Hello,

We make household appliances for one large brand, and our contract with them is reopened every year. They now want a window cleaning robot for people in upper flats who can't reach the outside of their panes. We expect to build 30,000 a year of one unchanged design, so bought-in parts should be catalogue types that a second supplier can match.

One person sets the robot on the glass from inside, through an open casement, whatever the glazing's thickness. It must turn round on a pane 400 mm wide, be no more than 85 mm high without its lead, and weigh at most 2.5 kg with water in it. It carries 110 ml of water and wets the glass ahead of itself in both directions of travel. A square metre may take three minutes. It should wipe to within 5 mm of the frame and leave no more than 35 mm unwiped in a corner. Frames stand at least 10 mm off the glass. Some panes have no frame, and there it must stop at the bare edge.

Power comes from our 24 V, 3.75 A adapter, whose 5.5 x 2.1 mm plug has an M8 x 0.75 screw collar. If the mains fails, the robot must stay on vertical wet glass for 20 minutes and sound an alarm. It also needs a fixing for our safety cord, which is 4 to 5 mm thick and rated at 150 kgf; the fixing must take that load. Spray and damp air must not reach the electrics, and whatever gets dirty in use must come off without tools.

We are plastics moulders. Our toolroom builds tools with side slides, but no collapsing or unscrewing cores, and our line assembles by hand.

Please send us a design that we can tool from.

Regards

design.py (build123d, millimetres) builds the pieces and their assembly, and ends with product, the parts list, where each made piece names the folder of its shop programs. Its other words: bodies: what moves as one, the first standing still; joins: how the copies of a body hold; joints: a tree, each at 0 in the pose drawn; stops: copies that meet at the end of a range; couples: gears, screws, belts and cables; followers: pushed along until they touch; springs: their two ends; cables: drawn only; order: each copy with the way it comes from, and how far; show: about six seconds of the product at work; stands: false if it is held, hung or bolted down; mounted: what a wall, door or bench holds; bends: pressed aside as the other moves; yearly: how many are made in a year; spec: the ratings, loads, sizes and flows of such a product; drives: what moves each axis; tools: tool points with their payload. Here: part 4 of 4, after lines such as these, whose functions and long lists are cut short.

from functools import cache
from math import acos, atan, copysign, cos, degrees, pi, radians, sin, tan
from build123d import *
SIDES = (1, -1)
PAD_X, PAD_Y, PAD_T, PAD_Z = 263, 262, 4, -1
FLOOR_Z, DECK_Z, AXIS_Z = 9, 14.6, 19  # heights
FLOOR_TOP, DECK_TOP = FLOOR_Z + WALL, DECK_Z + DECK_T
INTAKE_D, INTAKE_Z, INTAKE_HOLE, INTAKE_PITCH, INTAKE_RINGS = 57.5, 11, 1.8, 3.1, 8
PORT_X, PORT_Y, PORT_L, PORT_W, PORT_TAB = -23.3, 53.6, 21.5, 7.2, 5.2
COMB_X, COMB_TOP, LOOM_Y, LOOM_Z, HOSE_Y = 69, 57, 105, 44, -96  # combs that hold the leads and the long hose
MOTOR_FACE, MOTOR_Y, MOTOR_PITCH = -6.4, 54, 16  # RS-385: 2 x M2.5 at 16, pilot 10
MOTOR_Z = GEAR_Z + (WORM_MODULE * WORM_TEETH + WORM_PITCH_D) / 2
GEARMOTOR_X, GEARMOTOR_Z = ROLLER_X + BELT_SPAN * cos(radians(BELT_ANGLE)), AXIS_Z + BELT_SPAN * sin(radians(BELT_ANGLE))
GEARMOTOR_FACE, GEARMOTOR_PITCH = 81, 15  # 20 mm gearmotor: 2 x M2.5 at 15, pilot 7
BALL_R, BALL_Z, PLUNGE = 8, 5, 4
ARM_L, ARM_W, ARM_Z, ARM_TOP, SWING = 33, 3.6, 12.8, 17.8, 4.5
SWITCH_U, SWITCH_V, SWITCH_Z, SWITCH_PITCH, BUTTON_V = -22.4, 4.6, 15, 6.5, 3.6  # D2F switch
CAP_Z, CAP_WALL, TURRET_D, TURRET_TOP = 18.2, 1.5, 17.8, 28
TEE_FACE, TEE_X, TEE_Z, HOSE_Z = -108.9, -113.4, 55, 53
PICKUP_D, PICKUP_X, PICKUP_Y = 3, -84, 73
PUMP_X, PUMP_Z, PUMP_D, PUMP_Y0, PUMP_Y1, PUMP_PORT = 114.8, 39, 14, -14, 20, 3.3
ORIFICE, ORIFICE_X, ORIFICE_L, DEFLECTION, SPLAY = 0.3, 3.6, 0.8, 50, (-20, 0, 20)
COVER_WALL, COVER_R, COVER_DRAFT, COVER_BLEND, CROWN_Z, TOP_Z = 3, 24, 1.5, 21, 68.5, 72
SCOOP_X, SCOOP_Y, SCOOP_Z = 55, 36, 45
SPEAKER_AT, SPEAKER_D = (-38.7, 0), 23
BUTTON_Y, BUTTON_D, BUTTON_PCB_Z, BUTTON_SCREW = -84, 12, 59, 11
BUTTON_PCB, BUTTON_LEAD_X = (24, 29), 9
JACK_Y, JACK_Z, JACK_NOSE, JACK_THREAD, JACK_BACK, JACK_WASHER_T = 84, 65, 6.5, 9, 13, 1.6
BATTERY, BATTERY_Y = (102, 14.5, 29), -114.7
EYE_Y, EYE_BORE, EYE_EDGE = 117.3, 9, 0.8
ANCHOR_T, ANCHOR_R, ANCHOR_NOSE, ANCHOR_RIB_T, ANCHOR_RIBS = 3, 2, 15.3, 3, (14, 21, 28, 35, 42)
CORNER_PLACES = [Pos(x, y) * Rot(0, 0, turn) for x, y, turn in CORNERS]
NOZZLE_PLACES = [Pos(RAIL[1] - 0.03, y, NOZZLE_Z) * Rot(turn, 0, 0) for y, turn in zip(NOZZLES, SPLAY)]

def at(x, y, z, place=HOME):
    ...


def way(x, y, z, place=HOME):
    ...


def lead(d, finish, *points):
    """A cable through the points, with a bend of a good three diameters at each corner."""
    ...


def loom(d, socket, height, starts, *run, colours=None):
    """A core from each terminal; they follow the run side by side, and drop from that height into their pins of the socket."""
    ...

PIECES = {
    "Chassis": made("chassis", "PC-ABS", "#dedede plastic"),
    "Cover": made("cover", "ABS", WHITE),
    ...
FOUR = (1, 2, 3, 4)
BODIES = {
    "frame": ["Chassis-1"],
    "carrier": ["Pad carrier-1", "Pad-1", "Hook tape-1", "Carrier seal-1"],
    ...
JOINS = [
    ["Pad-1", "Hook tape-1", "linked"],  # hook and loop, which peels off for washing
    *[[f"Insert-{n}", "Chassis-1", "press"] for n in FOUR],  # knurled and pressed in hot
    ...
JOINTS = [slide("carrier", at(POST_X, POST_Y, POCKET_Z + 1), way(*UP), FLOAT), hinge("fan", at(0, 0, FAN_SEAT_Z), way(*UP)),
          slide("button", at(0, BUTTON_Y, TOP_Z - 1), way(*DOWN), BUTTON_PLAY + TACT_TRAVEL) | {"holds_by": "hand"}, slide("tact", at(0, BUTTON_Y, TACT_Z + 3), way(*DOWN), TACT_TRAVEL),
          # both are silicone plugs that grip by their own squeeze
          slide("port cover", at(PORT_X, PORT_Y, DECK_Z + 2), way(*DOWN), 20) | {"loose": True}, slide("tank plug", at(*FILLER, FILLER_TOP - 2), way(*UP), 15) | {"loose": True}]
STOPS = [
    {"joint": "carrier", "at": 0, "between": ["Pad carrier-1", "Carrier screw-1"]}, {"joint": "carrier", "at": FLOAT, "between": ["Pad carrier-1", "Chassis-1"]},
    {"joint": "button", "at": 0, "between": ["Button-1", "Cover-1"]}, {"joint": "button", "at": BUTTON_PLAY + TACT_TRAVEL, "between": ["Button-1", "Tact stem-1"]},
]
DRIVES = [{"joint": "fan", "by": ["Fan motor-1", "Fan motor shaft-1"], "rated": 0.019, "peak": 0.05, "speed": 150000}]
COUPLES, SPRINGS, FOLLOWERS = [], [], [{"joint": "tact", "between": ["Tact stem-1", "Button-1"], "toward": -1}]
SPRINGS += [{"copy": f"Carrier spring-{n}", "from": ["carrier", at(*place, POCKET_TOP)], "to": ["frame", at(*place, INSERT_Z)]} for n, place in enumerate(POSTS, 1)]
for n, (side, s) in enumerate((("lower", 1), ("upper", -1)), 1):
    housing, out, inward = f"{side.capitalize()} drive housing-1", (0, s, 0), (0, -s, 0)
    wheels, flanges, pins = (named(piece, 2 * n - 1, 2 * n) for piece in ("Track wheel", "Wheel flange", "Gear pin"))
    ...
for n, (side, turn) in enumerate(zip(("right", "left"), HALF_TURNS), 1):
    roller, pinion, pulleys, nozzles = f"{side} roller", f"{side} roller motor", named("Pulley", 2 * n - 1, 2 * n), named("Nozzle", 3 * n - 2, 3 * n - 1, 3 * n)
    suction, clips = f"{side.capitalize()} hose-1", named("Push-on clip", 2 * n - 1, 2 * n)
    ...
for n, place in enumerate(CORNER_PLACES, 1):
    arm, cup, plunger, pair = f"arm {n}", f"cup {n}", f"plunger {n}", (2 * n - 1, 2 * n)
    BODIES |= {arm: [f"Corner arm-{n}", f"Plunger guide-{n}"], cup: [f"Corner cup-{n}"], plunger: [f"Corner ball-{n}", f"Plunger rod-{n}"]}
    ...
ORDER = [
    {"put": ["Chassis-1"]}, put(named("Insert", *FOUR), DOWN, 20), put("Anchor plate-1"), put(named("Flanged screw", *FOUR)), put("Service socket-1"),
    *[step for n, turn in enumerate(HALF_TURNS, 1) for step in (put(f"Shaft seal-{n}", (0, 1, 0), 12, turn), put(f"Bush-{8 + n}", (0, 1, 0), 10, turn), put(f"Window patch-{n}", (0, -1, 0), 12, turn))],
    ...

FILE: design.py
# Rails: 24 V 3.75 A from the adapter through the screw-locked jack, two cores a pole and a 5 A fuse, or 14.8 V 1.2 A from the battery through a 4 A fuse; diodes join them into the motor bus.
#        Cleaning takes 3.55 A: fan 2.5, tracks 2 x 0.3, rollers 2 x 0.17, the rest 0.1. The controller reads all four shunts and shares the 3.75 A out:
#        when a track passes 0.35 A it stops rollers and pumps (2.5 + 2 x 0.6 + 0.05), and it lets the charger run only while the fan stands.
#        The controller latches the battery in before the fan starts, and out again when it stops; latch and fan stay on through a reset. On the battery only the fan and the alarm run.
#        Charger: LT3652HV, 0.2 A to 16.6 V; it ends the charge by itself, and watches the pack's thermistor.
#        5 V 2 A from a step-down converter (pumps, amplifier); 3.3 V 0.8 A from a linear regulator (controller, radio, sensors).
# Fan: motor bus, with speed and tacho lines to its own driver, which limits its draw to 2.5 A; four-core lead to socket "fan".
# Track motors: one DRV8870 each, with a shunt that senses the current and limits it to 0.6 A; two-core leads to "lower track" and "upper track".
# Roller motors: one DRV8870 each, limited to 0.6 A; two-core leads to "right roller" and "left roller".
# Pumps: one low-side switch each on 5 V, 0.2 A; two-core leads to "right pump" and "left pump".
# Corners: two microswitches and a drop sensor each, on 3.3 V; five-core leads to "corner 1" to "corner 4".
# Button and lamps: four-core lead to "button". A short press stops tracks, rollers and pumps; only a long one stops the fan.
# Tracks and rollers run only while the barometer reads suction, so never where a finger can reach them.
# Speaker: PAM8302 amplifier; two-core lead to "speaker". Service socket: four-core lead to "service". The barometer reads the chamber through its hose; the gyroscope keeps the tracks on course.
# The three leads to the cover are 120 longer than drawn, so that it can be lifted and unplugged
CORES = ["red rubber", "black rubber", "yellow rubber", "white rubber", "blue rubber"]


def corner_leads(n, place, *run):
    """Five cores to the board; two links share the ground between both switches and the drop sensor."""
    point = lambda u, v, z: tuple((place * Pos(u, v, z)).position)
    near, rise = (SWITCH_V + 9.6) * (1 if n % 2 else -1), 44
    pin = lambda k, v, z=SWITCH_Z: point(SWITCH_U + 5.08 * k, v, z)
    sensor = lambda k: [point(-4.2, 0.8 * k, TURRET_TOP - CAP_WALL - 0.6), point(-5, 0.7 * k, TURRET_TOP - 1), point(-5, 0.7 * k, 33)]
    starts = [[*sensor(1), pin(1.4, near, 33), pin(1.4, near, rise)], [pin(1, near), pin(1, near, rise)], [pin(0, near), pin(0, near, rise)],
              [pin(0, -near), pin(0, -near, 23.5), pin(-0.4, near, 23.5), pin(-0.4, near, rise)], [*sensor(-1), pin(-0.8, near, 33), pin(-0.8, near, rise)]]
    return [*loom(0.8, f"corner {n}", 58, starts, *run), lead(0.8, CORES[1], pin(1, -near), pin(1, -near, 23.5), pin(0.8, near, 23.5), pin(1, near)),
            lead(0.8, CORES[1], *sensor(0), pin(1.2, near, 31), pin(1, near))]


def motor_leads(s, side, *run):
    x, y = MOTOR_FACE - 41, s * MOTOR_Y
    return loom(1.3, f"{side} track", 62, [[(x, y, MOTOR_Z + 9), (x - 1, y, 61.5)], [(x, y, MOTOR_Z - 9), (x - 4, y + 1, MOTOR_Z), (x - 4, y + 1, 62.5)]], *run)


def roller_leads(s, side, top, *run):
    x, y = s * GEARMOTOR_X, s * (GEARMOTOR_FACE - 51)
    return loom(1.1, f"{side} roller", 59, [[(x, y, GEARMOTOR_Z + 6), (x, y, top)], [(x, y, GEARMOTOR_Z - 6), (x + s, y - 2.5 * s, GEARMOTOR_Z), (x + s, y - 2.5 * s, top + 1)]], *run)


def pump_leads(s, side, top, *run):
    y = s * (PUMP_Y1 + 3)
    return loom(1.1, f"{side} pump", 58, [[(s * (PUMP_X + 4 * k), y, PUMP_Z), (s * (PUMP_X + 2 * k), y, top + k / 2)] for k in SIDES], *run)


SPREAD = (-1.5, -0.5, 0.5, 1.5)
CABLES = [
    *loom(1.4, "supply", 60, [[(1.5 * k, JACK_Y, JACK_Z - JACK_BACK), (1.5 * k, JACK_Y + k, 45.5 + k)] for k in SPREAD], (40, JACK_Y, 45.5), (56, 80, 60),
          colours=[CORES[k // 2] for k in range(4)]),
    *loom(1.4, "battery", 60, [[(45 + 2 * k, BATTERY_Y, FLOOR_TOP + 1 + BATTERY[2]), (45 + 2 * k, BATTERY_Y, 56 + k)] for k in (-1, 0, 1)], (52, -96, 60)),
    *loom(1.3, "fan", 60, [[(2 * k, -20, 56)] for k in SPREAD], (0, -43, 53), (40, -43, 53), (54, -53, 55), (72, -46, 60)),
    *motor_leads(1, "lower", (40, MOTOR_Y, 62)), *motor_leads(-1, "upper", (66, -MOTOR_Y, 62)),
    *roller_leads(1, "right", 58), *roller_leads(-1, "left", 49, (-119, -48, 52.5), (-119, -LOOM_Y, 52.5), (COMB_X + 5, -LOOM_Y, 52.5), (88, -LOOM_Y + 2, 60.5), (90, -84, 59)),
    *pump_leads(1, "right", 58), *pump_leads(-1, "left", 48.5, (-120, -40, 49.8), (-120, -LOOM_Y, 49.8), (COMB_X + 8, -LOOM_Y, 49.8), (93, -LOOM_Y + 2, 59.5), (95, -84, 60)),
    *loom(0.9, "button", 61, [[(BUTTON_LEAD_X, BUTTON_Y + 3.6 * k, BUTTON_PCB_Z), (BUTTON_LEAD_X, BUTTON_Y + 3.6 * k, 48)] for k in SPREAD], (42, BUTTON_Y, 48), (56, -76, 61)),
    *loom(1, "speaker", 62, [[(SPEAKER_AT[0] + k, -7, SCOOP_Z - COVER_WALL - 3.2)] for k in (-2, 2)], (SPEAKER_AT[0], -28, 37), (-11, -31, 37), (-11, -31, 63), (-4, -50, 63), (70, -51, 63)),
    *loom(0.8, "service", 62, [[(PORT_X + 1.4 * k, PORT_Y, DECK_Z + 6), (PORT_X + 1.4 * k, PORT_Y, 27)] for k in SPREAD], (-42, 43.5, 27), (-53, 43.5, 40), (-53, 43.5, 62), (60, 48, 62)),
    *corner_leads(1, CORNER_PLACES[0], (98, 92, 58)),
    *corner_leads(2, CORNER_PLACES[1], (-COMB_X - 10, LOOM_Y, 46.5), (COMB_X + 7, LOOM_Y, 46.5), (84, 88, 58)),
    *corner_leads(3, CORNER_PLACES[2], (-COMB_X - 10, -LOOM_Y, 46.5), (COMB_X + 12, -LOOM_Y, 46.5), (84, -LOOM_Y + 3, 58)),
    *corner_leads(4, CORNER_PLACES[3], (99, -LOOM_Y + 2, 58)),
]

tracks = lambda lower, upper: {"lower track": lower, "upper track": upper}
rollers = lambda turn: {"right roller": turn, "left roller": -turn}
plungers = lambda depth, *which: {f"plunger {n}": depth for n in which}

product = {
    "name": "Window cleaning robot",
    "yearly": 30000,
    "pieces": PIECES,
    "bodies": BODIES,
    "joins": JOINS,
    "joints": JOINTS,
    "stops": STOPS,
    "couples": COUPLES,
    "followers": FOLLOWERS,
    "springs": SPRINGS,
    "bends": [["Carrier seal-1", "Chassis-1"]],
    "drives": DRIVES,
    "tools": [{"on": "Tank-1", "at": at(PICKUP_X, 0, HOSE_Z), "payload_kg": 0.11}],
    "cables": CABLES,
    "order": ORDER,
    "show": [
        {"light": True, "seconds": 0.3},
        {"move": {"carrier": -PAD_Z, "fan": 1440, **plungers(BALL_R - BALL_Z, *FOUR)}, "seconds": 0.8},
        {"move": {"fan": 5400, **tracks(360, 360), **rollers(900)}, "seconds": 1.8, "steady": True},
        {"move": {"fan": 6300, "arm 1": SWING, "arm 4": -SWING, "cup 1": 90, "cup 4": -90, **rollers(1080)}, "seconds": 0.5},
        {"move": {"fan": 8640, "arm 1": 0, "arm 4": 0, **tracks(180, 540), **rollers(1620)}, "seconds": 1.1, "steady": True},
        {"move": {"fan": 12240, **tracks(-180, 180), **rollers(2520), **plungers(0, 2, 3)}, "seconds": 1.7, "steady": True},
    ],
    # nothing is bolted down: suction holds it on the pane, over which it travels
    "stands": False,
    "mounted": ["Chassis-1"],
    "spec": {
        "size": [265, 75, 265], "grams": 2100, "volts": 24, "watts": 90,
        "flows": [{"of": "air", "bar": 0.09, "in": at(0, 0, INTAKE_Z + 1), "out": at(43, 19.5, SCOOP_Z - 1), "bore": 1.5},
                  {"of": "water", "bar": 0.6, "in": at(PICKUP_X, -30, HOSE_Z), "out": at(ORIFICE_X - 0.3, 0, 0, NOZZLE_PLACES[1]), "bore": ORIFICE}],
        # the safety line's rating, 150 kgf
        "loads": [{"on": "Anchor plate-1", "newtons": 1470, "way": way(0, 1, 0), "at": at(0, EYE_Y + EYE_BORE / 2, DECK_TOP + ANCHOR_T / 2)}],
    },
}
